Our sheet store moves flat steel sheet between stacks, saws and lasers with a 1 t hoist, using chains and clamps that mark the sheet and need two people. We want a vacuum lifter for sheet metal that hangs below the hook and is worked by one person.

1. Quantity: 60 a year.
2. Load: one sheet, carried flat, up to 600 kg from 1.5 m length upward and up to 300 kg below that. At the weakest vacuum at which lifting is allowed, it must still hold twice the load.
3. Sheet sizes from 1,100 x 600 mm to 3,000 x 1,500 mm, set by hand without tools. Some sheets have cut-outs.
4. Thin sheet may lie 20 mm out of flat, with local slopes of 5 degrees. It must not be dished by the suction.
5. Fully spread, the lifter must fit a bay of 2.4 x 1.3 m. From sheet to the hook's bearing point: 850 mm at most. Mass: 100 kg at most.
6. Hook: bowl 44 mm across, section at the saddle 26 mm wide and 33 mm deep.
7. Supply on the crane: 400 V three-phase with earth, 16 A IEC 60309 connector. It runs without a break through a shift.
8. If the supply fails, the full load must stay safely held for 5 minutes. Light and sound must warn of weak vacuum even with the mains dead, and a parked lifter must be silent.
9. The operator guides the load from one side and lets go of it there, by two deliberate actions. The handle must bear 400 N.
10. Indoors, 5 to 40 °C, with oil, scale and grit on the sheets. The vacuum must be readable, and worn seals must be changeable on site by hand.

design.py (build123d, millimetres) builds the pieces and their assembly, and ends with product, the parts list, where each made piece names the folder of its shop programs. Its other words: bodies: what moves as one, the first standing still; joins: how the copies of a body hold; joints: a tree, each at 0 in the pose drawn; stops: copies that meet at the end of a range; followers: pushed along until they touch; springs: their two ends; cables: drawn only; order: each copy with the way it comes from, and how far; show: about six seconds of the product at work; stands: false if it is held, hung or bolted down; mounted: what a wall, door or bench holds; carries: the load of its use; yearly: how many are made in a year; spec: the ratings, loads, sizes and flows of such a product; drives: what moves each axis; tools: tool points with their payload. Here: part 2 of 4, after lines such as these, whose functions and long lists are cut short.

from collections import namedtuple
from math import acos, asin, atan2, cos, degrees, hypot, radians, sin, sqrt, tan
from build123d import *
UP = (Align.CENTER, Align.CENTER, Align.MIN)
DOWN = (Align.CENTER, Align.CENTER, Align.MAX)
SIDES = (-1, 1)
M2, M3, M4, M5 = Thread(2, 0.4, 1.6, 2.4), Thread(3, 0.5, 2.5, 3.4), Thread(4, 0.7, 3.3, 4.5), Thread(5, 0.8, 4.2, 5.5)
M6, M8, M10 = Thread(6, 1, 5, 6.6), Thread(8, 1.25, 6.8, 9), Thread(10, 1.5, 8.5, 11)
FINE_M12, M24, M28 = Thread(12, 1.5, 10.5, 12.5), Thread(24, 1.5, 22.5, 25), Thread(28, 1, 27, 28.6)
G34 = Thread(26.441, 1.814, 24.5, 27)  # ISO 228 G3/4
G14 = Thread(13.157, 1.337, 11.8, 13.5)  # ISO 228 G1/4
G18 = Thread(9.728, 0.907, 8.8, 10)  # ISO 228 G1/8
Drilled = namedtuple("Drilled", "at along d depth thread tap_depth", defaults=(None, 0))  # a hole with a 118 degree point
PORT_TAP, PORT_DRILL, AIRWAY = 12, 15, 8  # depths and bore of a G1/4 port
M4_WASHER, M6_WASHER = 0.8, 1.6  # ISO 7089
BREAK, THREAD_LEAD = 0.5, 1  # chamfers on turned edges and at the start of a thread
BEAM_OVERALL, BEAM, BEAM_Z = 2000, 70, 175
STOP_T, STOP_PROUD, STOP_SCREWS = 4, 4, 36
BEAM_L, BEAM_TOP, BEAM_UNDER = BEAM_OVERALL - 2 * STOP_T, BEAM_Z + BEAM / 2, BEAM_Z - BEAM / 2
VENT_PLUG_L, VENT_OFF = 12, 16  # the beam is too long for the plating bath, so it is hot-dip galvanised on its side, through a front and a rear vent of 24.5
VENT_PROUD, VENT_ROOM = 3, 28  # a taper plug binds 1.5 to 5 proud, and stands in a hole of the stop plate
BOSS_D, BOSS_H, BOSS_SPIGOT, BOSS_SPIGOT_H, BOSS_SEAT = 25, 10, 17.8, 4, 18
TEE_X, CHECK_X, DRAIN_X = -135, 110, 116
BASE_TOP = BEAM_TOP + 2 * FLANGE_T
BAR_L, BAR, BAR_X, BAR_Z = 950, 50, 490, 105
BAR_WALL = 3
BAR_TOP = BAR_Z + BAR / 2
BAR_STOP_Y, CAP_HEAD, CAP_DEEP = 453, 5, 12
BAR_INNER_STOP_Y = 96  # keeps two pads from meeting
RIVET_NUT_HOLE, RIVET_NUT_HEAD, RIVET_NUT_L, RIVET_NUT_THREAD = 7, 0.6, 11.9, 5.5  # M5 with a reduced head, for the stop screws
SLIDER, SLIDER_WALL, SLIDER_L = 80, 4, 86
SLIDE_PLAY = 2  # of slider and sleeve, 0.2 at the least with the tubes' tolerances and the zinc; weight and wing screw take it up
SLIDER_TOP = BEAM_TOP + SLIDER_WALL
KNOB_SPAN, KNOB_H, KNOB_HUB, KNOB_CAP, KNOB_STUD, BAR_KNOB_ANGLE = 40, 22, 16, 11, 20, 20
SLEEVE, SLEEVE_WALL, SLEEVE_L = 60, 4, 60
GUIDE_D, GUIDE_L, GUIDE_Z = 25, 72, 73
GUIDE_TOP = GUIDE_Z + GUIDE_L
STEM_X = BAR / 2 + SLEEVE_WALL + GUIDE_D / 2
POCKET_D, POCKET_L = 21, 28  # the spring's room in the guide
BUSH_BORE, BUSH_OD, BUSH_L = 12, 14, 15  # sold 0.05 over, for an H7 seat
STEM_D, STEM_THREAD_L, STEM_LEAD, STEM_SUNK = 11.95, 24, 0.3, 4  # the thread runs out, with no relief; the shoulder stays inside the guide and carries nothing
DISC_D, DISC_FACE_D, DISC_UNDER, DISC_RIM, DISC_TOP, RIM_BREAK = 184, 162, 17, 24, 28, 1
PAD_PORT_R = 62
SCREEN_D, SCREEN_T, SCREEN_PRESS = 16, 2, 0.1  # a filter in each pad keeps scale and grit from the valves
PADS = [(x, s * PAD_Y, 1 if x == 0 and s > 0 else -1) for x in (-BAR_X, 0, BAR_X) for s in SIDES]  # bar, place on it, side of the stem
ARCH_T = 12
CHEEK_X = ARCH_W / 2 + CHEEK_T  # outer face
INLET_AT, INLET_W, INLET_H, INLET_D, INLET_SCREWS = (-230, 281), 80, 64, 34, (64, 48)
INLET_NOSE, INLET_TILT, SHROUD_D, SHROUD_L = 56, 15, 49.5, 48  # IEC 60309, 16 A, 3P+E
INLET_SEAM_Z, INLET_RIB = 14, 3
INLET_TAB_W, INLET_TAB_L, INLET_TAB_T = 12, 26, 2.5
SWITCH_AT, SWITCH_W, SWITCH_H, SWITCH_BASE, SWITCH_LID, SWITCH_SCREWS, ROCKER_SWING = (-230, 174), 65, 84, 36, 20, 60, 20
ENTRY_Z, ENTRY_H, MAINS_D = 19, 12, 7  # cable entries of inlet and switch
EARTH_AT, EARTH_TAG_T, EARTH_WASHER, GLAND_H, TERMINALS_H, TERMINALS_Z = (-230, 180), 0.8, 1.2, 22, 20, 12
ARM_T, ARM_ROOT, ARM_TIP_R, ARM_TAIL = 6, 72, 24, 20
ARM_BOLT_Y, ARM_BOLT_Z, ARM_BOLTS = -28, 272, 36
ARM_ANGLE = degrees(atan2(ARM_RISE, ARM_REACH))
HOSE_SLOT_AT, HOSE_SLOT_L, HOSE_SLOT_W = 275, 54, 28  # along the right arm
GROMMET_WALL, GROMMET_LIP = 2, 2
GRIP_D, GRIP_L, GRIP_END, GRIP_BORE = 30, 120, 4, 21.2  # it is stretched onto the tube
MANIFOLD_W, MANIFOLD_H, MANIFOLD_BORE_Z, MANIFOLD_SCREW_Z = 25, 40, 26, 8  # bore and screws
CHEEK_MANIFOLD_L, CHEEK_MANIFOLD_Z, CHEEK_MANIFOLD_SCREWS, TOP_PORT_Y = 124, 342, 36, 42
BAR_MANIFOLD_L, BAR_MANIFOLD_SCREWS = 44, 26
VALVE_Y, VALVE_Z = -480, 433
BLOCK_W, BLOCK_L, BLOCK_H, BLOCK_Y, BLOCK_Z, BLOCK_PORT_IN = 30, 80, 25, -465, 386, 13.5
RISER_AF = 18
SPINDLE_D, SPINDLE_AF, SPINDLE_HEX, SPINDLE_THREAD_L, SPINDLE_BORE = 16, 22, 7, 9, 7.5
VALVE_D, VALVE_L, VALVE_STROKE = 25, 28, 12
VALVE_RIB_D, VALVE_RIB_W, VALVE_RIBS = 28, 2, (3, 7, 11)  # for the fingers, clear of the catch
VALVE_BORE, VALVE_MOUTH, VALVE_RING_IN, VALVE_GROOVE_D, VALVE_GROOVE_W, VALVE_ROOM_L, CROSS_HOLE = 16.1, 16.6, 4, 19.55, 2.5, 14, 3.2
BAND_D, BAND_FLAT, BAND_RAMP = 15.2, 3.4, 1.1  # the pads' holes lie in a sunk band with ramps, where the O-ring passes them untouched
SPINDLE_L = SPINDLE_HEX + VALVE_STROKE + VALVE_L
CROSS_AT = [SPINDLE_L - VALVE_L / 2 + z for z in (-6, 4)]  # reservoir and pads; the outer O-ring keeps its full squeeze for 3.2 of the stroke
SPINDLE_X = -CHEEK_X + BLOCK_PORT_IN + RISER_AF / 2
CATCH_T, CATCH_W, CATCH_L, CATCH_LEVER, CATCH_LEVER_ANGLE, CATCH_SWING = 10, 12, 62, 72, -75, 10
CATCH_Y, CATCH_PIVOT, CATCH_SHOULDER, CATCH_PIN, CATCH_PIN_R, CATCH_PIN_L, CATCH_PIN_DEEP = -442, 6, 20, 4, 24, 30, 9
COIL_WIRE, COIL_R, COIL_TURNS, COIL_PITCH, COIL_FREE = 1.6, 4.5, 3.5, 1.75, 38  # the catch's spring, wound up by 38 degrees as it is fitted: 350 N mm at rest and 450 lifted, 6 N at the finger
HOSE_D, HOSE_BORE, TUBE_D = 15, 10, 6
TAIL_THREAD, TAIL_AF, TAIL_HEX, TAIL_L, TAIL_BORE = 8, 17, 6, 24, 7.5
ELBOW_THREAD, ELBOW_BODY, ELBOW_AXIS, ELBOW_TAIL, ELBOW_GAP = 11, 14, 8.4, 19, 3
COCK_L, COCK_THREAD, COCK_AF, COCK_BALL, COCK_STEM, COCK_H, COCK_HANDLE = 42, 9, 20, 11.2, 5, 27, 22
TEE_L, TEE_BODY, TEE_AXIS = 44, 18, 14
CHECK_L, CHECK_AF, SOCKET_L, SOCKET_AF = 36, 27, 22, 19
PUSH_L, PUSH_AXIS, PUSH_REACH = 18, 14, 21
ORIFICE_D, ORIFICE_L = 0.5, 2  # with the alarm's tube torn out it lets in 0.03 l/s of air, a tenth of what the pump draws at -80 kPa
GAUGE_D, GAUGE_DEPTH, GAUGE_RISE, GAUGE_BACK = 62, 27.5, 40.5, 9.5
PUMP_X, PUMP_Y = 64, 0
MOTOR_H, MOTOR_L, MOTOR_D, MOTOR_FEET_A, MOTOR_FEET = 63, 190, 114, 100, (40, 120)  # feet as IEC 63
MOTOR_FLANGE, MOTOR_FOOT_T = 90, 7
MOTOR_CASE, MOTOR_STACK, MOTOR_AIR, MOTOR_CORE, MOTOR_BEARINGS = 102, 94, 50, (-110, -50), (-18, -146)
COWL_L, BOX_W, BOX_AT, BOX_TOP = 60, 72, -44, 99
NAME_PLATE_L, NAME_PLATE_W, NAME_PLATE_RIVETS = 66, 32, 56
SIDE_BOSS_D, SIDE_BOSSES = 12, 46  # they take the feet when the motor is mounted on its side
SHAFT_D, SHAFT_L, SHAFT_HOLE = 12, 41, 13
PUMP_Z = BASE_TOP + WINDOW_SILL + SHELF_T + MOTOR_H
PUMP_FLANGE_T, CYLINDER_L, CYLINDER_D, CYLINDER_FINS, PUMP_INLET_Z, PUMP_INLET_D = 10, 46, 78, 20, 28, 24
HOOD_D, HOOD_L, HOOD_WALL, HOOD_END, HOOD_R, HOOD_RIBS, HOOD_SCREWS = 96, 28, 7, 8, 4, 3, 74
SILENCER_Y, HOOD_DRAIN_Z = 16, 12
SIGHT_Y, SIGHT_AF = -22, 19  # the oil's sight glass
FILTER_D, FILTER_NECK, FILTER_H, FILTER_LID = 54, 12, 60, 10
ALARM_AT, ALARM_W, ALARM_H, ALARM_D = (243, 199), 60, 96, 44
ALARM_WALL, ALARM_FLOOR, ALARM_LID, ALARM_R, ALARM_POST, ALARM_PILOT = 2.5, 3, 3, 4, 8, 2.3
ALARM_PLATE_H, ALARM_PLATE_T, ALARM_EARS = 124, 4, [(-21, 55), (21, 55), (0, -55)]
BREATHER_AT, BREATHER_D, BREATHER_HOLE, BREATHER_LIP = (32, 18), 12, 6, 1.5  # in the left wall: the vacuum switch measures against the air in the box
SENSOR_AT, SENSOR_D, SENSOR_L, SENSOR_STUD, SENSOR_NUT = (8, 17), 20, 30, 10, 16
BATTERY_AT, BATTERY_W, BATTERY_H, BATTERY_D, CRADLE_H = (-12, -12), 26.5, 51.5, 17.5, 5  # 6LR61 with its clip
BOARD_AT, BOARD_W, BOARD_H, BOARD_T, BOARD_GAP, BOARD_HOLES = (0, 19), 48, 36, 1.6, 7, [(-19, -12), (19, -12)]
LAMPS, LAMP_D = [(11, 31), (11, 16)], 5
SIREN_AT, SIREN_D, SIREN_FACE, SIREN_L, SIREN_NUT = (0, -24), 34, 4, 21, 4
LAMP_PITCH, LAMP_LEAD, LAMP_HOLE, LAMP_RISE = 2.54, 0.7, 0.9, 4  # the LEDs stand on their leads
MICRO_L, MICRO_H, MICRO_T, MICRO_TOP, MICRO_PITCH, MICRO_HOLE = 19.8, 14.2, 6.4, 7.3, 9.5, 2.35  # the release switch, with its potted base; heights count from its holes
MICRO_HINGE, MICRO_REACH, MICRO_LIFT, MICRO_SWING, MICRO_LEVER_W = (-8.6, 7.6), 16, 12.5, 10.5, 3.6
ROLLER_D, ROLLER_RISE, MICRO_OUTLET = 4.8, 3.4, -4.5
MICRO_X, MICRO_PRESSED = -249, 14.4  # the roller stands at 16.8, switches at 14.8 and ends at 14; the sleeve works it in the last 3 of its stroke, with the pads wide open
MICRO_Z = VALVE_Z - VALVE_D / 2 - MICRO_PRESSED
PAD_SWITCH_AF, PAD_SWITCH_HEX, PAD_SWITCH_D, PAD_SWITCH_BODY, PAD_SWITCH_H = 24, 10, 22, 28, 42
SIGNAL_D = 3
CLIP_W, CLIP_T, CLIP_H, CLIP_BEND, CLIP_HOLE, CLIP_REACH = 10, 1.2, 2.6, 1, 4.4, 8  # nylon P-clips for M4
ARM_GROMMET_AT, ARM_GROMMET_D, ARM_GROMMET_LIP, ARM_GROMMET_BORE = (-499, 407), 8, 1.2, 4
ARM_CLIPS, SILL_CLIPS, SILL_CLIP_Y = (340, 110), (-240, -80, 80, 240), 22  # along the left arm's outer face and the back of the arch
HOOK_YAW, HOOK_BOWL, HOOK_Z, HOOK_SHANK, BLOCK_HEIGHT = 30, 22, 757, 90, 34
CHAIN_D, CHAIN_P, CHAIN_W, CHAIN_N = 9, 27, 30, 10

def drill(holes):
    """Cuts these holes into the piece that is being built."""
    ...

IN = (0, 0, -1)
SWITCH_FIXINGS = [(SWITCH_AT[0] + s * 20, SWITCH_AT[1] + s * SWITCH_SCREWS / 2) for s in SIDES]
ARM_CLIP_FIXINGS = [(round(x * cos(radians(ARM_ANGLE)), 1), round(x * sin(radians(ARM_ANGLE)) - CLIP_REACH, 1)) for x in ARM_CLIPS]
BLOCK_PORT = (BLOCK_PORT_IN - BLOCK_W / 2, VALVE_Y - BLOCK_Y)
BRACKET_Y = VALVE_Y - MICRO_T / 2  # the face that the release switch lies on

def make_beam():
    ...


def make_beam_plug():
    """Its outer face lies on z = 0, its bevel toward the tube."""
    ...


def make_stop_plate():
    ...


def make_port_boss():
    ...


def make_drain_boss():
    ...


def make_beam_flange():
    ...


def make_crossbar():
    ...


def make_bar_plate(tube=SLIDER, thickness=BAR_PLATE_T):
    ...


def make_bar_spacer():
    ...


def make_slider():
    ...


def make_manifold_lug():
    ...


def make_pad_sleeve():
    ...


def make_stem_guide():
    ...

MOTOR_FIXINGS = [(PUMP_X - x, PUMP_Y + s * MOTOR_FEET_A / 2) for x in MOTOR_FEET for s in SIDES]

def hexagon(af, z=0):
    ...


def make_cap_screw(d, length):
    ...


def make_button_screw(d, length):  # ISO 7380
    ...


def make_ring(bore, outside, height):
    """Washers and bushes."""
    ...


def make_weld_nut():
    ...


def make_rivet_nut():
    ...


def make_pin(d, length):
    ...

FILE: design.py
def make_wing_screw():
    with BuildPart() as screw:
        with BuildSketch(Plane.XZ) as wings:
            Polygon((-KNOB_HUB / 2, 6), (KNOB_HUB / 2, 6), (KNOB_SPAN / 2, KNOB_H - 10), (KNOB_SPAN / 2, KNOB_H - 4), (0, KNOB_H), (-KNOB_SPAN / 2, KNOB_H - 4), (-KNOB_SPAN / 2, KNOB_H - 10), align=None)
            fillet(wings.vertices().filter_by_position(Axis.Y, 7, KNOB_H), 3.5)
        extrude(amount=3.5, both=True)
        Cylinder(KNOB_HUB / 2, KNOB_H + 0.5, align=UP)
        fillet(screw.edges().sort_by(Axis.Z)[-1], 1.5)
        with BuildSketch(Plane.XY.offset(KNOB_H + 0.5)):  # the seam round the hub's cap
            Circle(KNOB_CAP / 2 + 0.5)
            Circle(KNOB_CAP / 2, mode=Mode.SUBTRACT)
        extrude(amount=-1, mode=Mode.SUBTRACT)
        Cylinder(M8.d / 2, KNOB_STUD, align=DOWN)
        chamfer(screw.edges().sort_by(Axis.Z)[0], 1)
    return screw.part


def make_bar_cap():
    inside = BAR - 2 * BAR_WALL
    with BuildPart() as cap:
        with BuildSketch():
            RectangleRounded(BAR, BAR, 4)
        extrude(amount=CAP_HEAD)
        chamfer(cap.edges().group_by(Axis.Z)[-1], 1.5)
        with BuildSketch():
            RectangleRounded(inside - 2.4, inside - 2.4, 2)
        extrude(amount=-CAP_DEEP)
        with BuildSketch(*[Plane.XY.offset(-z) for z in (4, 7, 10)]):  # the ribs, as the tube squeezes them
            RectangleRounded(inside, inside, BAR_WALL)
        extrude(amount=0.9)
        Box(inside - 5.6, inside - 5.6, CAP_DEEP, align=DOWN, mode=Mode.SUBTRACT)
    return cap.part


def make_grip():
    with BuildPart() as grip:
        with BuildSketch(Plane.XZ) as section:
            with BuildLine():
                Polyline((GRIP_D / 2 - 1.5, 8), (GRIP_D / 2, 6), (GRIP_D / 2, 0), (GRIP_BORE / 2, 0), (GRIP_BORE / 2, GRIP_L - GRIP_END), (0, GRIP_L - GRIP_END), (0, GRIP_L),
                         (GRIP_D / 2 - 3, GRIP_L), (GRIP_D / 2 + 0.5, GRIP_L - 3), (GRIP_D / 2 + 0.5, GRIP_L - 9), (GRIP_D / 2 - 1, GRIP_L - 12))
                ThreePointArc((GRIP_D / 2 - 1, GRIP_L - 12), (GRIP_D / 2, GRIP_L / 2), (GRIP_D / 2 - 1.5, 8))
            make_face()
        revolve(axis=Axis.Z)
    return grip.part


def make_hose_grommet():
    with BuildPart() as grommet:
        for grow, start, length, mode in ((0, 0, ARM_T, Mode.ADD), (GROMMET_LIP, 0, -GROMMET_WALL, Mode.ADD), (GROMMET_LIP, ARM_T, GROMMET_WALL, Mode.ADD),
                                          (-GROMMET_WALL, -GROMMET_WALL, ARM_T + 2 * GROMMET_WALL, Mode.SUBTRACT)):
            with BuildSketch(Plane.XY.offset(start)):
                SlotOverall(HOSE_SLOT_L + 2 * grow, HOSE_SLOT_W + 2 * grow)
            extrude(amount=length, mode=mode)
    return grommet.part


def make_grommet(hole, wall, head, lip, bore):
    """The wall lies under z = 0, between the head and the lip that is pushed through."""
    with BuildPart() as grommet:
        Cylinder(head / 2, lip, align=UP)
        Cylinder(hole / 2, wall, align=DOWN)
        with Locations((0, 0, -wall)):
            Cylinder(hole / 2 + lip, lip, align=DOWN)
        chamfer([grommet.edges().sort_by(Axis.Z)[0], grommet.edges().sort_by(Axis.Z)[-1]], lip / 2)
        Hole(bore / 2)
    return grommet.part


def make_cable_grommet():
    return make_grommet(ARM_GROMMET_D, ARM_T, ARM_GROMMET_D + 2 * GROMMET_LIP, ARM_GROMMET_LIP, ARM_GROMMET_BORE)


def make_breather():
    return make_grommet(BREATHER_HOLE, ALARM_WALL, BREATHER_D, BREATHER_LIP, 2)  # its membrane is left out


def clip_loop(d):
    """The middle of a P-clip's loop; its screw stands at the origin."""
    return -CLIP_REACH - d / 2, 0, CLIP_T + d / 2


def make_p_clip(d):
    """Drawn closed, round a cable along y."""
    x, _, z = clip_loop(d)
    loop, knee, upper = (d + CLIP_T) / 2, CLIP_BEND + CLIP_T / 2, CLIP_H - CLIP_T / 2  # to the middle of the band
    fall = degrees(asin((z - upper - knee) / (loop + knee)))
    knee_x = x + (loop + knee) * cos(radians(fall))
    with BuildPart() as clip:
        with BuildLine(Plane.XZ) as path:
            Line((CLIP_W / 2, CLIP_T / 2), (x, CLIP_T / 2))
            CenterArc((x, z), loop, -90, -270 - fall)
            CenterArc((knee_x, upper + knee), knee, 180 - fall, 90 + fall)
            Line((knee_x, upper), (CLIP_W / 2, upper))
        with BuildSketch(Plane((CLIP_W / 2, 0, CLIP_T / 2), x_dir=(0, 1, 0), z_dir=(-1, 0, 0))):
            Rectangle(CLIP_W, CLIP_T)
        sweep(path=path.line)
        Hole(CLIP_HOLE / 2)
        fillet(clip.edges().filter_by(Axis.Z).group_by(Axis.X)[-1], 0.4 * CLIP_W)
    return clip.part


def make_o_ring():
    with BuildPart() as ring:
        Torus(SPINDLE_D / 2 + 1, 1)
    return ring.part


def make_port_screen():
    with BuildPart() as screen:
        Cylinder((SCREEN_D + SCREEN_PRESS) / 2, SCREEN_T, align=UP)
        with GridLocations(3, 3, 3, 3):
            Box(2.4, 2.4, SCREEN_T, align=UP, mode=Mode.SUBTRACT)
    return screen.part


# ---------------------------------------------------------------- bought: slide valve and fittings
def make_valve_spindle():
    """Bored from both ends up to a blind wall; air gets round the wall only through the sleeve."""
    with BuildPart() as spindle:
        extrude(hexagon(SPINDLE_AF), SPINDLE_HEX)
        Cylinder(SPINDLE_D / 2, SPINDLE_L, align=UP)
        chamfer(spindle.edges().sort_by(Axis.Z)[-1], BREAK)
        with Locations((0, 0, -SPINDLE_THREAD_L)):
            Cylinder(G14.d / 2, SPINDLE_L + 2 * SPINDLE_THREAD_L, align=UP)
        chamfer([spindle.edges().sort_by(Axis.Z)[0], spindle.edges().sort_by(Axis.Z)[-1]], THREAD_LEAD)
        with BuildSketch(Plane.XZ):
            with Locations((0, CROSS_AT[1])):
                Polygon((SPINDLE_D / 2, -BAND_FLAT / 2 - BAND_RAMP), (SPINDLE_D / 2, BAND_FLAT / 2 + BAND_RAMP), (BAND_D / 2, BAND_FLAT / 2), (BAND_D / 2, -BAND_FLAT / 2), align=None)
        revolve(axis=Axis.Z, mode=Mode.SUBTRACT)
        drill([Drilled((0, 0, -SPINDLE_THREAD_L), (0, 0, 1), SPINDLE_BORE, SPINDLE_THREAD_L + CROSS_AT[0] + 2),
               Drilled((0, 0, SPINDLE_L + SPINDLE_THREAD_L), IN, SPINDLE_BORE, SPINDLE_THREAD_L + SPINDLE_L - CROSS_AT[1] + 2)])
        with Locations(*[Plane((0, 0, z), z_dir=way) for z in CROSS_AT for way in ((1, 0, 0), (0, 1, 0))]):
            Hole(CROSS_HOLE / 2)
    return spindle.part


def make_valve_sleeve():
    with BuildPart() as sleeve:
        Cylinder(VALVE_D / 2, VALVE_L)
        with Locations(*[(0, 0, z) for z in VALVE_RIBS]):
            Cylinder(VALVE_RIB_D / 2, VALVE_RIB_W)
        chamfer([e for e in sleeve.edges().filter_by(GeomType.CIRCLE) if e.radius > VALVE_D / 2 + 1 or abs(e.center().Z) > VALVE_L / 2 - 1], BREAK)
        Hole(VALVE_BORE / 2)
        Cylinder(VALVE_GROOVE_D / 2, VALVE_ROOM_L, mode=Mode.SUBTRACT)  # the room that joins the cross holes
        with Locations(*[(0, 0, s * (VALVE_L / 2 - VALVE_RING_IN)) for s in SIDES]):
            Cylinder(VALVE_GROOVE_D / 2, VALVE_GROOVE_W, mode=Mode.SUBTRACT)  # for O-rings 16 x 2
        with Locations((0, 0, VALVE_L / 2)):
            Hole(VALVE_MOUTH / 2, VALVE_RING_IN)  # the pads vent here as soon as the ring leaves its land
    return sleeve.part


def barbed_tail(length):
    """A hose tail along z with the clip that holds the hose on it."""
    with BuildPart() as tail:
        Cylinder(HOSE_BORE / 2, length - 15, align=UP)
        with Locations(*[(0, 0, length - 5 * k) for k in (1, 2, 3)]):
            Cone(HOSE_BORE / 2 + 0.6, HOSE_BORE / 2 - 0.1, 5, align=UP)
        Cylinder(HOSE_D / 2 + 1, 1, align=UP)
        add(make_ring(HOSE_D + 0.4, HOSE_D + 2, 12))
        with Locations((0, HOSE_D / 2 + 2.7, 7.5)):
            Cylinder(2.4, 13, rotation=(0, 90, 0))
    return tail.part


def make_hose_tail():
    with BuildPart() as fitting:
        extrude(hexagon(TAIL_AF), TAIL_HEX)
        Cylinder(G14.d / 2, TAIL_THREAD, align=DOWN)
        with Locations((0, 0, TAIL_HEX)):
            add(barbed_tail(TAIL_L))
        Hole(TAIL_BORE / 2)
    return fitting.part


def make_hose_elbow():
    with BuildPart() as fitting:
        Box(ELBOW_BODY, ELBOW_BODY, ELBOW_AXIS + ELBOW_BODY / 2, align=UP)
        fillet(fitting.edges().group_by(Axis.Z)[-1] + fitting.edges().filter_by(Axis.Z), 2)
        Cylinder(G14.d / 2, ELBOW_THREAD, align=DOWN)
        with Locations(Plane((ELBOW_BODY / 2, 0, ELBOW_AXIS), x_dir=(0, 1, 0), z_dir=(1, 0, 0))):
            add(barbed_tail(ELBOW_TAIL))
        drill([Drilled((0, 0, -ELBOW_THREAD), (0, 0, 1), TAIL_BORE + 0.2, ELBOW_THREAD + ELBOW_AXIS + 2), Drilled((ELBOW_BODY / 2 + ELBOW_TAIL, 0, ELBOW_AXIS), (-1, 0, 0), TAIL_BORE, ELBOW_BODY / 2 + ELBOW_TAIL)])
    return fitting.part


def make_cock_body():
    """A mini ball valve along x, its male end at -x."""
    with BuildPart() as body:
        with BuildSketch(Plane.YZ.offset(COCK_THREAD - COCK_L / 2)):
            RegularPolygon(COCK_AF / 2, 6, major_radius=False)
        extrude(amount=COCK_L - COCK_THREAD)
        with BuildSketch(Plane.YZ.offset(-COCK_L / 2)):
            Circle(G14.d / 2)
        extrude(amount=COCK_THREAD)
        Cylinder(COCK_STEM / 2 + 2.5, COCK_H / 2, align=UP)
        Cylinder(AIRWAY / 2, COCK_L, rotation=(0, 90, 0), mode=Mode.SUBTRACT)
        with Locations(Plane.YZ.offset(COCK_L / 2)):
            Hole(G14.d / 2, COCK_THREAD + 1)
        Sphere(COCK_BALL / 2 + 0.15, mode=Mode.SUBTRACT)
        Cylinder(COCK_STEM / 2 + 0.1, COCK_H, align=UP, mode=Mode.SUBTRACT)
    return body.part


def make_cock_handle():
    with BuildPart() as handle:
        Sphere(COCK_BALL / 2)
        Cylinder(COCK_STEM / 2, COCK_H / 2 + 1, align=UP)
        Cylinder(AIRWAY / 2, COCK_L, rotation=(0, 90, 0), mode=Mode.SUBTRACT)
        with BuildSketch(Plane.XY.offset(COCK_H / 2 + 0.3)):
            Circle(6.5)
            SlotOverall(COCK_HANDLE, 7)
        extrude(amount=COCK_H / 2 - 4)
        fillet(handle.faces().sort_by(Axis.Z)[-1].edges(), 1)
    return handle.part


def make_riser():
    """A long elbow: male below, female toward +x."""
    rise = VALVE_Z - BLOCK_Z - BLOCK_H / 2
    with BuildPart() as elbow:
        extrude(hexagon(TAIL_AF), TAIL_HEX)
        Cylinder(G14.d / 2, TAIL_THREAD, align=DOWN)
        Cylinder(7.5, rise, align=UP)
        with Locations((-1, 0, rise)):
            Box(RISER_AF + 2, RISER_AF, RISER_AF)
        fillet(elbow.faces().sort_by(Axis.X)[0].edges(), 4)
        drill([Drilled((-2, 0, -TAIL_THREAD), (0, 0, 1), 7, TAIL_THREAD + rise)])
        with Locations(Plane((RISER_AF / 2, 0, rise), z_dir=(1, 0, 0))):
            Hole(G14.d / 2, 10)
            Hole(AIRWAY / 2, 16)
    return elbow.part


def make_socket(thread, af, length):
    with BuildPart() as socket:
        extrude(hexagon(af), length)
        Hole(thread.d / 2)
    return socket.part


def make_tee():
    with BuildPart() as tee:
        Cylinder(G14.d / 2, TAIL_THREAD, align=DOWN)
        Cylinder(TEE_BODY / 2 - 0.5, TEE_AXIS, align=UP)
        with Locations((0, 0, TEE_AXIS)):
            Cylinder(TEE_BODY / 2, TEE_L, rotation=(0, 90, 0))
            Box(TEE_BODY + 1, TEE_BODY + 1, TEE_BODY + 1)
            Cylinder(AIRWAY / 2, TEE_L, rotation=(0, 90, 0), mode=Mode.SUBTRACT)
            Cylinder(TAIL_BORE / 2, TEE_AXIS + TAIL_THREAD, align=DOWN, mode=Mode.SUBTRACT)
        with Locations(*[Plane((s * TEE_L / 2, 0, TEE_AXIS), z_dir=(s, 0, 0)) for s in SIDES]):
            Hole(G14.d / 2, 11)
    return tee.part


def make_check_valve():
    with BuildPart() as valve:
        Cylinder(G14.d / 2, TAIL_THREAD, align=DOWN)
        extrude(hexagon(CHECK_AF), 12)
        Cylinder(CHECK_AF / 2 - 1, CHECK_L, align=UP)
        extrude(hexagon(CHECK_AF, CHECK_L), -10)
        Hole(AIRWAY / 2)
        with Locations((0, 0, CHECK_L)):
            Hole(G14.d / 2, 11)
        with Locations((0, 0, 3)):
            Cylinder(9, 18, align=UP, mode=Mode.SUBTRACT)  # the poppet's room
    return valve.part


def make_check_poppet():
    """Drawn off its seat, as it stands while the pump draws."""
    with BuildPart() as poppet:
        Cylinder(6, 3, align=UP)
        for turn in (0, 90):
            Box(18, 1.5, 10, rotation=(0, 0, turn), align=UP, mode=Mode.ADD)
        Cylinder(9, 10, align=UP, mode=Mode.INTERSECT)
    return poppet.part


def make_push_in():
    with BuildPart() as fitting:
        Cylinder(G14.d / 2, TAIL_THREAD, align=DOWN)
        extrude(hexagon(TAIL_AF), TAIL_HEX)
        Cylinder(6.4, PUSH_L - 2.5, align=UP)
        Cylinder(5, PUSH_L, align=UP)
        Hole(ORIFICE_D / 2)
        with Locations((0, 0, PUSH_L)):
            Hole(2.1, PUSH_L + TAIL_THREAD - ORIFICE_L)
            Hole(TUBE_D / 2 + 0.05, 15)
    return fitting.part


def make_push_in_elbow():
    with BuildPart() as fitting:
        Cylinder(G18.d / 2, 6, align=DOWN)
        extrude(hexagon(13), 5)
        Cylinder(5.5, PUSH_AXIS, align=UP)
        with Locations(Plane((-6, 0, PUSH_AXIS), z_dir=(1, 0, 0))):
            Cylinder(6.4, PUSH_REACH + 3.5, align=UP)
            Cylinder(5, PUSH_REACH + 6, align=UP)
        with Locations((0, 0, PUSH_AXIS)):
            Cylinder(2.1, PUSH_AXIS + 6, align=DOWN, mode=Mode.SUBTRACT)
        with Locations(Plane((PUSH_REACH, 0, PUSH_AXIS), z_dir=(1, 0, 0))):
            Hole(TUBE_D / 2 + 0.05, PUSH_REACH + 2.5)
    return fitting.part


def make_drain_plug():
    with BuildPart() as plug:
        Cylinder(G18.d / 2, 6, align=DOWN)
        extrude(hexagon(10), 5)
    return plug.part


def make_vent_plug():
    with BuildPart() as plug:
        Cylinder(G34.d / 2, VENT_PLUG_L, align=DOWN)
        extrude(hexagon(12), -6, mode=Mode.SUBTRACT)
    return plug.part


def make_block_plug():
    with BuildPart() as plug:
        Cylinder(9, 3, align=UP)
        chamfer(plug.edges().sort_by(Axis.Z)[-1], BREAK)
        Cylinder(G14.d / 2, PORT_TAP, align=DOWN)
        extrude(hexagon(6, 3), -7, mode=Mode.SUBTRACT)
    return plug.part


def make_silencer():
    with BuildPart() as silencer:
        Cylinder(14.5, 14, align=UP)
        fillet(silencer.edges().sort_by(Axis.Z)[-1], 3)
        Cylinder(G14.d / 2, TAIL_THREAD, align=DOWN)
        with Locations((0, 0, 11)):
            Cylinder(AIRWAY / 2, 11 + TAIL_THREAD, align=DOWN, mode=Mode.SUBTRACT)
        with Locations((0, 0, 7)):
            for turn in (0, 60, 120):
                Box(30, 2.5, 6, rotation=(0, 0, turn), mode=Mode.SUBTRACT)
    return silencer.part


def make_filter_can():
    with BuildPart() as can:
        with Locations((0, 0, FILTER_NECK)):
            Cylinder(FILTER_D / 2, FILTER_H, align=UP)
        fillet(can.edges().sort_by(Axis.Z)[0], 6)
        extrude(hexagon(SOCKET_AF), FILTER_NECK)
        Cylinder(G14.d / 2, TAIL_THREAD, align=DOWN)
        with Locations((0, 0, FILTER_NECK + FILTER_H)):
            Hole(FILTER_D / 2 - 1.5, FILTER_H - 4)
        Hole(AIRWAY / 2)
    return can.part


def make_filter_lid():
    with BuildPart() as lid:
        Cylinder(FILTER_D / 2 + 2, 4, align=UP)
        fillet(lid.edges().sort_by(Axis.Z)[-1], 2)
        Cylinder(11, FILTER_LID, align=UP)
        with PolarLocations(FILTER_D / 2, 3):  # spring clips
            with Locations((0, 0, 3)):
                Box(5, 9, 18, align=(Align.MIN, Align.CENTER, Align.MAX))
        Hole(G14.d / 2)
    return lid.part


def make_filter_cartridge():
    with BuildPart() as cartridge:
        with BuildSketch():
            Polygon(*[((21 if k % 2 else 16) * cos(radians(10 * k)), (21 if k % 2 else 16) * sin(radians(10 * k))) for k in range(36)], align=None)
        extrude(amount=FILTER_H - 12)
        Cylinder(13, FILTER_H - 14, align=UP, mode=Mode.SUBTRACT)
    return cartridge.part


def make_gauge_case():
    """The dial faces -y; the stud points down."""
    back = Plane((0, GAUGE_BACK, GAUGE_RISE), z_dir=(0, -1, 0))
    with BuildPart() as case:
        with Locations(back):
            Cylinder(GAUGE_D / 2, GAUGE_DEPTH, align=UP)
        fillet(case.edges().filter_by(GeomType.CIRCLE), 1.5)
        Box(14, 14, 12, align=UP)
        Cylinder(G14.d / 2, 11, align=DOWN)
        with Locations(back.offset(GAUGE_DEPTH)):
            Hole(GAUGE_D / 2 - 3, 6)
            Hole(GAUGE_D / 2 - 2, 2)  # the window's seat
        with Locations(back.offset(GAUGE_DEPTH - 6)):
            Cylinder(1, 2, align=UP)  # the pointer's arbor
        Hole(1.5, 11)
    return case.part


def make_gauge_dial():
    return make_ring(4, GAUGE_D - 6, 1)


def make_gauge_window():
    with BuildPart() as window:
        Cylinder(GAUGE_D / 2 - 2, 1.5, align=UP)
    return window.part


def make_gauge_pointer():
    """The pointer at zero."""
    with BuildPart() as pointer:
        with BuildSketch():
            Circle(GAUGE_D / 2 - 5)
            Circle(GAUGE_D / 2 - 5.7, mode=Mode.SUBTRACT)
            with PolarLocations(GAUGE_D / 2 - 7.5, 11, -45, 270, endpoint=True):  # the scale's ticks are one piece with the pointer
                Rectangle(4.5, 1)
            Circle(3)
            with Locations(Rot(0, 0, -45) * Pos(7, 0)):
                Rectangle(30, 1.6)
            Circle(1, mode=Mode.SUBTRACT)
        extrude(amount=1)
    return pointer.part


# ---------------------------------------------------------------- bought: the pump with its motor
MOTOR_ENTRY = (BOX_W / 2 + 14, 74, BOX_AT)  # the gland's mouth


def make_motor_frame():
    """The flange's face lies on z = 0 and the terminal box faces +y."""
    back = MOTOR_BEARINGS[1] - 2
    with BuildPart() as frame:
        with BuildSketch(Plane.XZ):
            Polygon((0, 0), (0, back), (MOTOR_CASE / 2 - 8, back), (MOTOR_CASE / 2, back + 8), (MOTOR_CASE / 2, -22), (MOTOR_FLANGE / 2, -14), (MOTOR_FLANGE / 2, 0), align=None)
        revolve(axis=Axis.Z)
        with BuildSketch(Plane.XY.offset(-24)):  # fins
            with PolarLocations(MOTOR_CASE / 2, 24):
                Rectangle(MOTOR_D - MOTOR_CASE, 2.5)
            Circle(MOTOR_D / 2, mode=Mode.INTERSECT)
        extrude(amount=-114)
        name_plate = Plane((-MOTOR_D / 2, 0, -sum(MOTOR_FEET) / 2), x_dir=(0, 0, 1), z_dir=(-1, 0, 0))
        with BuildSketch(name_plate):
            RectangleRounded(NAME_PLATE_L, NAME_PLATE_W, 2)
        extrude(amount=-10)
        with Locations(name_plate):
            with GridLocations(NAME_PLATE_RIVETS, 0, 2, 1):
                Cylinder(2.5, 1, align=UP)
        with Locations(name_plate):
            with GridLocations(MOTOR_FEET[1] - MOTOR_FEET[0], SIDE_BOSSES, 2, 2):
                Cylinder(SIDE_BOSS_D / 2, 14, align=DOWN)
                Hole(M5.drill / 2, 7)
        for s in SIDES:  # feet
            with Locations((s * (MOTOR_FEET_A / 2 - 5), -MOTOR_H, -sum(MOTOR_FEET) / 2)):
                Box(30, MOTOR_FOOT_T, 98, align=(Align.CENTER, Align.MIN, Align.CENTER))
                with Locations((-s * 12, 0, 0)):
                    Box(6, 30, 98, align=(Align.CENTER, Align.MIN, Align.CENTER))
        with BuildSketch(Plane((0, 36, BOX_AT), z_dir=(0, 1, 0))):  # terminal box
            RectangleRounded(BOX_W, BOX_W, 8)
        extrude(amount=BOX_TOP - 44)
        with Locations(Plane(MOTOR_ENTRY, z_dir=(-1, 0, 0))):
            Cylinder(9, 15, align=UP)
        with BuildSketch(Plane((0, 58, BOX_AT), z_dir=(0, 1, 0))):
            RectangleRounded(BOX_W - 6, BOX_W - 6, 5)
        extrude(amount=BOX_TOP, mode=Mode.SUBTRACT)
        with Locations(Plane(MOTOR_ENTRY, z_dir=(1, 0, 0))):
            Hole(MAINS_D / 2 + 0.5, 20)
        with Locations((0, 0, -24)):
            Cylinder(MOTOR_STACK / 2, 110, align=DOWN, mode=Mode.SUBTRACT)
        with Locations((0, 0, MOTOR_BEARINGS[1])):
            Cylinder(16, MOTOR_BEARINGS[0] + 10 - MOTOR_BEARINGS[1], align=UP, mode=Mode.SUBTRACT)
        Hole(SHAFT_HOLE / 2)
        with Locations(*[Plane((s * MOTOR_FEET_A / 2, MOTOR_FOOT_T - MOTOR_H, -z), z_dir=(0, 1, 0)) for s in SIDES for z in MOTOR_FEET]):
            Hole(3.5, MOTOR_FOOT_T)
    return frame.part


def make_motor_lid():
    with BuildPart() as lid:
        with BuildSketch():
            RectangleRounded(BOX_W, BOX_W, 8)
        extrude(amount=8)
        fillet(lid.edges().group_by(Axis.Z)[-1], 3)
        with Locations((0, 0, 8)):
            with GridLocations(BOX_W - 18, BOX_W - 18, 2, 2):
                Cylinder(3.5, 1.5, align=UP)
    return lid.part


def make_motor_terminals():
    with BuildPart() as board:
        Box(28, 44, 8, align=UP)
        with GridLocations(14, 14, 2, 3):
            Cylinder(2, 18, align=UP)
    return board.part


def make_motor_stator():
    with BuildPart() as stator:
        Cylinder(MOTOR_STACK / 2, MOTOR_CORE[1] - MOTOR_CORE[0], align=UP)
        Hole(MOTOR_AIR / 2)
    return stator.part


def make_motor_winding():
    with BuildPart() as winding:
        add(make_ring(MOTOR_AIR + 4, MOTOR_STACK - 10, 20))
        fillet(winding.edges().group_by(Axis.Z)[-1], 6)
    return winding.part


def make_motor_rotor():
    """Shaft, cage and fan."""
    with BuildPart() as rotor:
        with Locations((0, 0, SHAFT_L)):
            Cylinder(SHAFT_D / 2, SHAFT_L + MOTOR_L - 14, align=DOWN)
        chamfer(rotor.edges().sort_by(Axis.Z)[-1], 0.8)
        with Locations((0, 0, MOTOR_BEARINGS[0])):
            Cylinder(8, MOTOR_BEARINGS[0] - MOTOR_BEARINGS[1] - 10, align=DOWN)
        with Locations((0, 0, MOTOR_CORE[0])):
            Cylinder(MOTOR_AIR / 2 - 0.3, MOTOR_CORE[1] - MOTOR_CORE[0], align=UP)
        with Locations((0, 0, MOTOR_BEARINGS[1] - 8)):
            Cylinder(48, 2, align=DOWN)
            Cylinder(11, 22, align=DOWN)
            with PolarLocations(34, 8):
                Box(26, 2, 22, align=DOWN)
    return rotor.part


def make_motor_cowl():
    with BuildPart() as cowl:
        Cylinder(MOTOR_D / 2 + 1, COWL_L, align=UP)
        fillet(cowl.edges().sort_by(Axis.Z)[0], 12)
        offset(amount=-1, openings=cowl.faces().sort_by(Axis.Z)[-1])
        with BuildSketch():  # grille
            with GridLocations(9, 9, 9, 9) as grid:
                inside = [p for p in grid.local_locations if p.position.length < 39]
            with Locations(*inside):
                Rectangle(6.5, 6.5)
        extrude(amount=2, mode=Mode.SUBTRACT)
    return cowl.part


def make_pump_cylinder():
    """The finned body, with the inlet on +y."""
    with BuildPart() as cylinder:
        Cylinder(MOTOR_FLANGE / 2, PUMP_FLANGE_T, align=UP)
        chamfer(cylinder.edges().filter_by(GeomType.CIRCLE), THREAD_LEAD)
        with BuildSketch(Plane.XY.offset(PUMP_FLANGE_T / 2)):
            Circle(CYLINDER_D / 2)
            with PolarLocations(CYLINDER_D / 2, CYLINDER_FINS, 180 / CYLINDER_FINS):
                Rectangle(MOTOR_FLANGE - CYLINDER_D - 1, 3)
        extrude(amount=CYLINDER_L - PUMP_FLANGE_T / 2)
        with Locations(Plane((0, MOTOR_FLANGE / 2, PUMP_INLET_Z), z_dir=(0, 1, 0))):
            Cylinder(PUMP_INLET_D / 2, 12, align=DOWN)
            Hole(G14.d / 2, PORT_TAP)
            Hole(AIRWAY / 2, 24)
        Cylinder(SHAFT_HOLE / 2, SHAFT_L + 1, align=UP, mode=Mode.SUBTRACT)  # rotor, vanes and vacuum limiter are left out
    return cylinder.part


def make_pump_hood():
    """The oil tank and mist separator: the exhaust leaves it through the silencer."""
    with BuildPart() as hood:
        Cylinder(HOOD_D / 2, HOOD_L, align=UP)
        fillet(hood.edges().sort_by(Axis.Z)[-1], HOOD_R)
        chamfer(hood.edges().sort_by(Axis.Z)[0], THREAD_LEAD)
        with BuildSketch(*[Plane.XY.offset(4 + 6 * k) for k in range(HOOD_RIBS)]):  # grooves between the ribs of its upper half
            Rectangle(HOOD_D + 2, HOOD_D, align=(Align.CENTER, Align.MIN))
            Circle(HOOD_D / 2 - 3, mode=Mode.SUBTRACT)
        extrude(amount=3, mode=Mode.SUBTRACT)
        with Locations((0, 0, 2)):
            Cylinder(HOOD_D / 2 - HOOD_WALL, HOOD_L - HOOD_END - 2, align=UP, mode=Mode.SUBTRACT)
        with Locations((0, 0, HOOD_L)):
            with PolarLocations(HOOD_SCREWS / 2, 4, 45):
                add(make_cap_screw(4, 4))
            with Locations((0, SILENCER_Y)):
                Hole(G14.d / 2, HOOD_END + 1)
            with Locations((0, SIGHT_Y)):
                add(make_socket(G14, SIGHT_AF, 3))
        with Locations(Plane((0, -HOOD_D / 2, HOOD_DRAIN_Z), z_dir=(0, -1, 0))):
            Hole(G18.d / 2, HOOD_WALL + 1)
    return hood.part


# ---------------------------------------------------------------- bought: electrics
NOSE = Plane((0, INLET_H / 2, INLET_D + 22), x_dir=(1, 0, 0), z_dir=(0, cos(radians(INLET_TILT)), sin(radians(INLET_TILT))))  # where the shroud leaves the housing


def cable_entry(y, way):
    """A gland on the unit that is being built."""
    with Locations(Plane((0, y, ENTRY_Z), z_dir=(0, way, 0))):
        Cylinder(12, 4, align=UP)
        Cylinder(9, ENTRY_H, align=UP)
        Cylinder(MAINS_D / 2 + 0.5, 2 * ENTRY_H, mode=Mode.SUBTRACT)


def make_inlet_housing():
    with BuildPart() as housing:
        with BuildSketch():
            RectangleRounded(INLET_W, INLET_H, 7)
        extrude(amount=INLET_D)
        fillet(housing.edges().group_by(Axis.Z)[-1], 2)
        with BuildSketch(Plane.XY.offset(INLET_SEAM_Z)):  # the seam between base and cover
            RectangleRounded(INLET_W + 2, INLET_H + 2, 8)
            RectangleRounded(INLET_W - 1.2, INLET_H - 1.2, 6.4, mode=Mode.SUBTRACT)
        extrude(amount=-0.8, mode=Mode.SUBTRACT)
        with Locations(NOSE):
            Cylinder(INLET_NOSE / 2 - 2, INLET_H + 12, align=DOWN)
            with Locations((0, 2 - INLET_NOSE / 2, 0)):
                Box(INLET_RIB, INLET_RIB, INLET_H + 12, align=DOWN)
            with Locations((0, 0, INLET_TAB_L - INLET_H)):  # the cover's two latches
                Box(INLET_NOSE - 4 + 2 * INLET_TAB_T, INLET_TAB_W, INLET_TAB_L, align=DOWN)
        with Locations((0, -INLET_H / 2, 0)):
            Box(INLET_W, 40, 100, align=(Align.CENTER, Align.MAX, Align.MIN), mode=Mode.SUBTRACT)
        with Locations((0, 0, 3)):
            Box(44, INLET_H - 8, INLET_D - 6, align=UP, mode=Mode.SUBTRACT)
        with Locations(NOSE.offset(-3)):
            Cylinder(20, INLET_H - 18, align=DOWN, mode=Mode.SUBTRACT)
        Cylinder(4, 4, align=UP, mode=Mode.SUBTRACT)  # the earth wire's way
        with Locations((0, 0, TERMINALS_Z)):
            Box(44, TERMINALS_H, 14, align=UP)  # the block of screw terminals behind the pins
        cable_entry(-INLET_H / 2, -1)
        with Locations((0, 0, INLET_D)):
            with GridLocations(*INLET_SCREWS, 2, 2):
                CounterBoreHole(M4.clear / 2, 4.5, 4, INLET_D)
    return housing.part


def make_inlet_shroud():
    with BuildPart() as shroud:
        Cylinder(SHROUD_D / 2, SHROUD_L, align=UP)
        Cylinder(SHROUD_D / 2 + 1.2, 8, align=UP)
        with Locations((0, -SHROUD_D / 2, SHROUD_L)):
            Box(6, 6, 26, align=DOWN)  # the keying nose
        with Locations((0, 0, SHROUD_L)):
            Hole(SHROUD_D / 2 - 3, 37)
    return shroud.part


def make_inlet_pin():
    return make_pin(5, 35)


def make_switch_base():
    with BuildPart() as base:
        with BuildSketch():
            RectangleRounded(SWITCH_W, SWITCH_H, 5)
        extrude(amount=SWITCH_BASE)
        with Locations((0, 0, 10)):
            Box(SWITCH_W - 6, SWITCH_H - 6, SWITCH_BASE, align=UP, mode=Mode.SUBTRACT)
            Box(44, 46, SWITCH_BASE - 10, align=UP)  # the contact block
        for s in SIDES:
            cable_entry(s * SWITCH_H / 2, s)
        with Locations(*[(x - SWITCH_AT[0], y - SWITCH_AT[1]) for x, y in SWITCH_FIXINGS]):
            Cylinder(M4.d / 2, 9, align=UP, mode=Mode.SUBTRACT)
    return base.part


def make_switch_lid():
    with BuildPart() as lid:
        with BuildSketch():
            RectangleRounded(SWITCH_W, SWITCH_H, 5)
        extrude(amount=SWITCH_LID)
        fillet(lid.edges().group_by(Axis.Z)[-1], 3)
        Box(SWITCH_W - 6, SWITCH_H - 6, 6, align=UP, mode=Mode.SUBTRACT)
        with Locations((0, 0, SWITCH_LID)):
            Box(SWITCH_W - 18, SWITCH_H - 22, 1.5, align=DOWN, mode=Mode.SUBTRACT)
            Box(16.4, 32, 12, align=DOWN, mode=Mode.SUBTRACT)
        with Locations((0, 0, SWITCH_LID - 5)):
            Cylinder(1.6, 22, rotation=(0, 90, 0), mode=Mode.SUBTRACT)
    return lid.part


def make_switch_rocker():
    with BuildPart() as rocker:
        with BuildSketch(Plane.YZ):
            Polygon((-14, -3), (14, -3), (14, 8), (0, 6), (-14, 8), align=None)
        extrude(amount=8, both=True)
        Cylinder(1.5, 21, rotation=(0, 90, 0))
    return rocker.part

def make_earth_tag():
    with BuildPart() as tag:
        with BuildSketch():
            Circle(5)
            Rectangle(4, 16, align=(Align.CENTER, Align.MIN))
            Circle(2.65, mode=Mode.SUBTRACT)
        extrude(amount=EARTH_TAG_T)
        with Locations((0, 12, 2.4)):
            Cylinder(2.3, 8, rotation=(90, 0, 0))
            Cylinder(1.55, 8, rotation=(90, 0, 0), mode=Mode.SUBTRACT)
    return tag.part


def make_gland(thread):
    with BuildPart() as gland:
        Cylinder(FINE_M12.d / 2, thread, align=DOWN)
        extrude(hexagon(15), 3.5)
        Cylinder(FINE_M12.d / 2, 5.5, align=UP)
        with Locations((0, 0, 5.5)):
            Cylinder(8.35, GLAND_H - 5.5, align=UP)
        fillet(gland.edges().sort_by(Axis.Z)[-1], 3)
        Hole(1.6)
    return gland.part


def make_vacuum_switch():
    with BuildPart() as switch:
        Cylinder(G18.d / 2, SENSOR_STUD, align=UP)
        extrude(hexagon(19), -7)
        Cylinder(SENSOR_D / 2 - 1, SENSOR_L - 6, align=DOWN)
        with Locations((0, 0, 6 - SENSOR_L)):
            with GridLocations(5, 0, 3, 1):
                Box(0.8, 4.8, 5, align=DOWN)
        with Locations((0, 0, SENSOR_STUD)):
            Hole(1.5, SENSOR_STUD + 4)
    return switch.part


def make_pad_switch():
    with BuildPart() as switch:
        extrude(hexagon(PAD_SWITCH_AF), PAD_SWITCH_HEX)
        Cylinder(G14.d / 2, TAIL_THREAD, align=DOWN)
        Cylinder(PAD_SWITCH_D / 2, PAD_SWITCH_BODY, align=UP)
        with Locations((0, 0, PAD_SWITCH_BODY)):
            Cone(PAD_SWITCH_D / 2 - 1, SIGNAL_D, PAD_SWITCH_H - PAD_SWITCH_BODY, align=UP)  # the boot over its terminals
        Cylinder(1.5, TAIL_THREAD, align=DOWN, mode=Mode.SUBTRACT)
    return switch.part


def make_release_switch():
    """It lies on z = 0 with its holes on the x axis; the lever is hinged at -x, where the cable leaves."""
    with BuildPart() as case:
        with BuildSketch():
            with Locations((0, MICRO_TOP)):
                RectangleRounded(MICRO_L, MICRO_H, 0.4, align=(Align.CENTER, Align.MAX))
            with GridLocations(MICRO_PITCH, 0, 2, 1):
                Circle(MICRO_HOLE / 2, mode=Mode.SUBTRACT)
        extrude(amount=MICRO_T)
        with Locations((*MICRO_HINGE, MICRO_T / 2)):
            Cylinder(0.65, MICRO_LEVER_W + 0.2, mode=Mode.SUBTRACT)
    return case.part


def make_release_lever():
    with BuildPart() as lever:
        with Locations(Location((*MICRO_HINGE, MICRO_T / 2), (0, 0, MICRO_LIFT))):
            Cylinder(0.6, MICRO_LEVER_W)
            Box(MICRO_REACH, 0.3, MICRO_LEVER_W, align=(Align.MIN, Align.CENTER, Align.CENTER))
            with Locations((MICRO_REACH, ROLLER_RISE)):
                Box(2, ROLLER_RISE + 0.15, MICRO_LEVER_W, align=(Align.CENTER, Align.MAX, Align.CENTER))
                Cylinder(ROLLER_D / 2, MICRO_LEVER_W - 0.6)
    return lever.part


def make_battery():
    with BuildPart() as battery:
        Box(BATTERY_W, BATTERY_H, BATTERY_D, align=UP)
        fillet(battery.edges().filter_by(Axis.Y), 2)
    return battery.part


def make_led():
    with BuildPart() as led:
        Cylinder(LAMP_D / 2, 8.6, align=UP)
        fillet(led.edges().sort_by(Axis.Z)[-1], LAMP_D / 2 - 0.2)
        Cylinder(LAMP_D / 2 + 0.4, 1, align=UP)
        with GridLocations(LAMP_PITCH, 0, 2, 1):
            Cylinder(LAMP_LEAD / 2, LAMP_RISE + BOARD_T + 1, align=DOWN)
    return led.part


def make_siren():
    with BuildPart() as siren:
        Cylinder(SIREN_D / 2, SIREN_FACE, align=UP)
        fillet(siren.edges().sort_by(Axis.Z)[-1], 2)
        Cylinder(M28.d / 2, SIREN_L, align=DOWN)
        chamfer(siren.edges().sort_by(Axis.Z)[0], THREAD_LEAD)
        with Locations((0, 0, SIREN_FACE)):
            Hole(4, 8)  # the sound's way out
    return siren.part


def make_siren_nut():
    with BuildPart() as nut:
        with BuildSketch():
            Circle(SIREN_D / 2)
            with PolarLocations(SIREN_D / 2, 12):
                Circle(1, mode=Mode.SUBTRACT)
            Circle(M28.d / 2, mode=Mode.SUBTRACT)
        extrude(amount=SIREN_NUT)
    return nut.part


# ---------------------------------------------------------------- bought: the hoist's hook and chain
HOOK_BEND = [(25, 10, 12), (0, 19, 18), (-30, 26, 22), (-60, 30, 24), (-90, 33, 26), (-120, 35, 28), (-150, 36, 29), (-180, 36, 30)]  # angle round the bowl, depth, width
HOOK_BACK = [(-37, 26, 20, 35, 30), (-25, 49, 35, 32, 30), (-9, 69, 28, 28, 29), (0, HOOK_SHANK - 4, 0, 26, 26), (0, HOOK_SHANK, 0, 26, 26)]  # place, lean, depth, width


def make_hook():
    """It lies in the YZ plane round its bowl's centre, the tip toward +y."""
    with BuildPart() as hook:
        for angle, depth, width in HOOK_BEND:
            c, s = cos(radians(angle)), sin(radians(angle))
            with BuildSketch(Plane((0, (HOOK_BOWL + depth / 2) * c, (HOOK_BOWL + depth / 2) * s), x_dir=(1, 0, 0), z_dir=(0, s, -c))):
                Ellipse(width / 2, depth / 2 + 0.01)
        for y, z, lean, depth, width in HOOK_BACK:
            with BuildSketch(Plane((0, y, z), x_dir=(1, 0, 0), z_dir=(0, sin(radians(lean)), cos(radians(lean))))):
                Ellipse(width / 2, depth / 2 + 0.01)
        loft()
    return hook.part


def make_hook_latch():
    with BuildPart() as latch:
        with BuildSketch(Plane.YZ):
            Polygon((21.5, 12), (22.3, 12.2), (13.5, 84), (12.7, 83.9), align=None)
        extrude(amount=11, both=True)
    return latch.part


def make_hook_swivel():
    with BuildPart() as block:
        Cylinder(20, BLOCK_HEIGHT, align=UP)
        fillet(block.edges().filter_by(GeomType.CIRCLE), 7)
        with Locations((0, 0, BLOCK_HEIGHT)):
            Box(CHAIN_W + 1, CHAIN_D + 1, 26, align=DOWN, mode=Mode.SUBTRACT)
        with Locations((0, 0, BLOCK_HEIGHT - 11)):
            Cylinder(CHAIN_D / 2, 42, rotation=(90, 0, 0))  # the load pin
    return block.part


def make_chain():
    """It rises from the origin, where its lowest link bears under the load pin."""
    r = (CHAIN_W - CHAIN_D) / 2
    side = (CHAIN_P + CHAIN_D) / 2 - r
    with BuildPart() as link:
        with BuildLine(Plane.XZ):
            Line((-r, 0), (-r, side))
            ThreePointArc((-r, side), (0, side + r), (r, side))
            Line((r, side), (r, -side))
            ThreePointArc((r, -side), (0, -side - r), (-r, -side))
            Line((-r, -side), (-r, 0))
        with BuildSketch():
            with Locations((-r, 0)):
                Circle(CHAIN_D / 2)
        sweep()
    return Part([Location((0, 0, CHAIN_P / 2 + k * (CHAIN_P - 0.02)), (0, 0, 90 * (k % 2))) * link.part.solid() for k in range(CHAIN_N)])


# ---------------------------------------------------------------- places
def at(origin, z=(0, 0, 1), x=None):
    """A place whose z and x axes point these ways."""
    return Location(Plane(origin, x_dir=x or ((0, 1, 0) if z[0] else (1, 0, 0)), z_dir=z))


def turned(side):
    """Brings a piece's +x to that side."""
    return Rot(0, 0, 0 if side > 0 else 180)


def upright(x, y, z):
    """For plates across the beam: their x runs forward, their y up, their thickness toward -x."""
    return at((x, y, z), (-1, 0, 0), (0, -1, 0))


def front(x, y):
    """On the arch's front face."""
    return at((x, -ARCH_T / 2, BASE_TOP + y), (0, -1, 0))


def back(x, y):
    return at((x, ARCH_T / 2, BASE_TOP + y), (0, 1, 0), (-1, 0, 0))


def elbow(port, way):
    """An elbow in that port, its tail pointing that way."""
    return Location(Plane((port * Pos(0, 0, ELBOW_GAP)).position, x_dir=way, z_dir=Plane(port).z_dir))


def cock(port, handle):
    """A ball valve in that port, its handle on that side."""
    return Location(Plane((port * Pos(0, 0, COCK_L / 2 - COCK_THREAD)).position, x_dir=Plane(port).z_dir, z_dir=handle))


def slant(angle):
    """A way in the XZ plane."""
    return (cos(radians(angle)), 0, sin(radians(angle)))


BORE_UP = MANIFOLD_BORE_Z - MANIFOLD_H / 2
COCK_OUT = at((COCK_L / 2, 0, 0), (1, 0, 0))
HOLDERS = [Pos(x, y, BAR_Z) * turned(side) for x, y, side in PADS]
STEMS = [Pos(x + side * STEM_X, y, 0) for x, y, side in PADS]
DISCS = [stem * turned(side) for stem, (x, y, side) in zip(STEMS, PADS)]
SLEEVE_AT = Pos(-SLIDE_PLAY / 2, 0, -SLIDE_PLAY / 2)
PAD_NUTS = [h * SLEEVE_AT * at((-SLEEVE / 2, 0, 0), (-1, 0, 0), (0, 0, 1)) for h in HOLDERS]
PAD_KNOBS = [n * Pos(0, 0, KNOB_STUD - SLEEVE_WALL - SLIDE_PLAY) for n in PAD_NUTS]
SLIDERS = [Pos(s * BAR_X, -SLIDE_PLAY / 2, BEAM_Z - SLIDE_PLAY / 2) for s in SIDES]
BAR_NUTS = [p * at((0, -SLIDER / 2, 0), (0, -1, 0), slant(90 - BAR_KNOB_ANGLE)) for p in SLIDERS]
BAR_KNOBS = [n * Pos(0, 0, KNOB_STUD - SLIDER_WALL - SLIDE_PLAY) for n in BAR_NUTS]
BAR_MANIFOLDS = [Pos(s * BAR_X, 0, SLIDER_TOP + MANIFOLD_H / 2) * turned(-s) for s in SIDES]
CHEEK_MANIFOLDS = [Pos(s * (CHEEK_X + MANIFOLD_W / 2), 0, CHEEK_MANIFOLD_Z + MANIFOLD_H / 2) * turned(s) for s in SIDES]
SIDE_PORT = at((MANIFOLD_W / 2, 0, BORE_UP), (1, 0, 0))
TOP_PORT, SPARE_PORT = Pos(0, TOP_PORT_Y, MANIFOLD_H / 2), Pos(0, -TOP_PORT_Y, MANIFOLD_H / 2)
BAR_PORTS = [at((s * BAR_X, t * BAR_MANIFOLD_L / 2, SLIDER_TOP + MANIFOLD_BORE_Z), (0, t, 0)) for s in SIDES for t in SIDES]
CHEEK_PORTS = [at((s * (CHEEK_X + MANIFOLD_W / 2), t * CHEEK_MANIFOLD_L / 2, CHEEK_MANIFOLD_Z + MANIFOLD_BORE_Z), (0, t, 0)) for s in SIDES for t in SIDES]
COCKS = [cock(BAR_PORTS[0], (0, 0, 1)), cock(BAR_PORTS[1], (0, 0, 1)), cock(CHEEK_PORTS[0], (-1, 0, 0)), cock(CHEEK_PORTS[3], (1, 0, 0)),
         cock(BAR_PORTS[2], (0, 0, 1)), cock(BAR_PORTS[3], (0, 0, 1))]  # one for each pad, in the pads' order
BOSSES = [at((x, -BEAM / 2, BEAM_Z), (0, -1, 0)) for x in (TEE_X, CHECK_X)]
TEE, CHECK = (b * Pos(0, 0, BOSS_H) for b in BOSSES)
DRAIN = at((DRAIN_X, 0, BEAM_UNDER), IN)
BAR_STOPS = [Pos(x, s * y, BAR_TOP) for y in (BAR_STOP_Y, BAR_INNER_STOP_Y) for x in (-BAR_X, 0, BAR_X) for s in SIDES]
PUMP = at((PUMP_X, PUMP_Y, PUMP_Z), (1, 0, 0))
MOTOR_FOOT_TOPS = [Pos(x, y, PUMP_Z - MOTOR_H + MOTOR_FOOT_T) for x, y in MOTOR_FIXINGS]
FILTER = Pos(PUMP_X + PUMP_INLET_Z, PUMP_Y, PUMP_Z + MOTOR_FLANGE / 2)
BLOCK = Pos(BLOCK_W / 2 - CHEEK_X, BLOCK_Y, BLOCK_Z)
SPINDLE = at((SPINDLE_X, VALVE_Y, VALVE_Z), (1, 0, 0))
VALVE = SPINDLE * Pos(0, 0, SPINDLE_L - VALVE_L / 2)
CATCH_AT = at((BLOCK_W - CHEEK_X, CATCH_Y, BLOCK_Z), (1, 0, 0))
COIL = upright(BLOCK_W - CHEEK_X + CATCH_T + M6_WASHER + COIL_WIRE / 2 + 0.3, CATCH_Y, BLOCK_Z)
BRACKET = Pos(MICRO_X, BRACKET_Y, BLOCK_Z + BLOCK_H / 2)
MICRO = at((MICRO_X, BRACKET_Y, MICRO_Z), (0, 1, 0), (-1, 0, 0))
PAD_SWITCH = CHEEK_MANIFOLDS[0] * SPARE_PORT * Rot(0, 0, 30)
CLIPS = [*[upright(-CHEEK_X - ARM_T, ARM_BOLT_Y, ARM_BOLT_Z) * Pos(*p) * Rot(0, 0, ARM_ANGLE - 90) for p in ARM_CLIP_FIXINGS],  # 1, 2: left arm
         *[back(x, SILL_CLIP_Y) * Rot(0, 0, 90) for x in SILL_CLIPS]]  # 3 to 6: arch
GAUGE = CHEEK_MANIFOLDS[0] * TOP_PORT * Rot(0, 0, 180)
DIAL = GAUGE * at((0, GAUGE_BACK - GAUGE_DEPTH + 6, GAUGE_RISE), (0, -1, 0))
INLET, SWITCH = front(*INLET_AT), front(*SWITCH_AT)
ALARM = front(*ALARM_AT) * Pos(0, 0, ALARM_PLATE_T)
LID = ALARM * Pos(0, 0, ALARM_D)
SENSOR = ALARM * at((SENSOR_AT[0], ALARM_H / 2 - ALARM_WALL, SENSOR_AT[1]), (0, 1, 0))
SENSOR_ELBOW = SENSOR * Pos(0, 0, ALARM_WALL + SENSOR_NUT) * Rot(0, 0, 180)
HOOK = Pos(0, 0, HOOK_Z) * Rot(0, 0, -HOOK_YAW)
TAILS = [*[d * Pos(PAD_PORT_R, 0, DISC_TOP) for d in DISCS],  # 1 to 6: pads
         *[COCKS[k] * COCK_OUT for k in (0, 1, 4, 5)],  # 7 to 10: valves on the sliders
         *[m * SIDE_PORT for m in CHEEK_MANIFOLDS],  # 11, 12: to the sliders
         TEE * at((-TEE_L / 2, 0, TEE_AXIS), (-1, 0, 0)),  # 13: reservoir
         SPINDLE * Pos(0, 0, SPINDLE_L + SOCKET_L)]  # 14: slide valve
ELBOWS = [*[elbow(m * SIDE_PORT, (0, 0, 1)) for m in BAR_MANIFOLDS],  # 1, 2: sliders
          elbow(COCKS[2] * COCK_OUT, slant(-25)), elbow(CHEEK_PORTS[1], slant(-35)),  # 3, 4: left cheek
          elbow(CHEEK_PORTS[2], slant(-80)), elbow(COCKS[3] * COCK_OUT, slant(195)), elbow(CHEEK_MANIFOLDS[1] * TOP_PORT, (-cos(radians(20)), sin(radians(20)), 0)),  # 5 to 7: right cheek
          elbow(BLOCK * at((*BLOCK_PORT, -BLOCK_H / 2), IN), (0, 1, 0)),  # 8: valve block
          elbow(FILTER * Pos(0, 0, FILTER_NECK + FILTER_H + FILTER_LID), (-1, 0, 0)), elbow(CHECK * Pos(0, 0, CHECK_L), (-1, 0, 0))]  # 9, 10: pump line


def copies(piece, places):
    return [place * piece for place in places]


if __name__ == "__main__":
    arm_bolts = [(s, ARM_BOLT_Z + t * ARM_BOLTS / 2) for s in SIDES for t in SIDES]
    beam_ends = [at((s * BEAM_L / 2, 0, BEAM_Z), (s, 0, 0), (0, s, 0)) for s in SIDES]
    plugs = [at((s * BEAM_L / 2, 0, BEAM_Z), (-s, 0, 0), (0, s, 0)) for s in SIDES]  # the left vent lies in front, the right one behind
    assembly = Compound(children=[
        Pos(0, 0, BEAM_Z) * make_beam(),  # Beam-1
        *copies(make_beam_plug(), plugs),  # Beam plug
        *copies(make_vent_plug(), [p * Pos(VENT_OFF, 0, VENT_PROUD) for p in beam_ends]),  # Vent plug
        *copies(make_stop_plate(), beam_ends),  # Stop plate
        *copies(make_button_screw(5, 10), [p * Pos(0, s * STOP_SCREWS / 2, STOP_T) for p in beam_ends for s in SIDES]),  # Stop plate screw
        *copies(make_port_boss(), BOSSES),  # Port boss
        DRAIN * make_drain_boss(),  # Drain boss-1
        Pos(0, 0, BEAM_TOP) * make_beam_flange(),  # Beam flange-1
        Pos(0, 0, BAR_TOP) * make_bar_spacer(),  # Bar spacer-1
        *copies(make_crossbar(), [Pos(x, 0, BAR_Z) for x in (-BAR_X, 0, BAR_X)]),  # Crossbar
        *copies(make_bar_cap(), [at((x, side * BAR_L / 2, BAR_Z), (0, side, 0)) for x in (-BAR_X, 0, BAR_X) for side in SIDES]),  # Bar cap
        *copies(make_rivet_nut(), BAR_STOPS),  # Rivet nut
        *copies(make_cap_screw(5, 12), [p * Pos(0, 0, RIVET_NUT_HEAD) for p in BAR_STOPS]),  # Bar stop screw
        *copies(make_bar_plate(), [Pos(s * BAR_X, 0, BAR_TOP) for s in SIDES]),  # Bar plate
        *copies(make_slider(), SLIDERS),  # Slider
        *copies(make_manifold_lug(), [m * upright(-MANIFOLD_W / 2, 0, -MANIFOLD_H / 2) for m in BAR_MANIFOLDS]),  # Manifold lug
        *copies(make_pad_sleeve(), [h * SLEEVE_AT for h in HOLDERS]),  # Pad sleeve
        *copies(make_weld_nut(), PAD_NUTS + BAR_NUTS),  # Weld nut
        *copies(make_wing_screw(), PAD_KNOBS + BAR_KNOBS),  # Wing screw
        *copies(make_stem_guide(), [p * Pos(0, 0, GUIDE_Z) for p in STEMS]),  # Stem guide
        *copies(make_ring(BUSH_BORE, BUSH_OD, BUSH_L), [p * Pos(0, 0, z) for z in (GUIDE_Z + POCKET_L + 1, GUIDE_TOP - STEM_SUNK - BUSH_L) for p in STEMS]),  # Guide bush
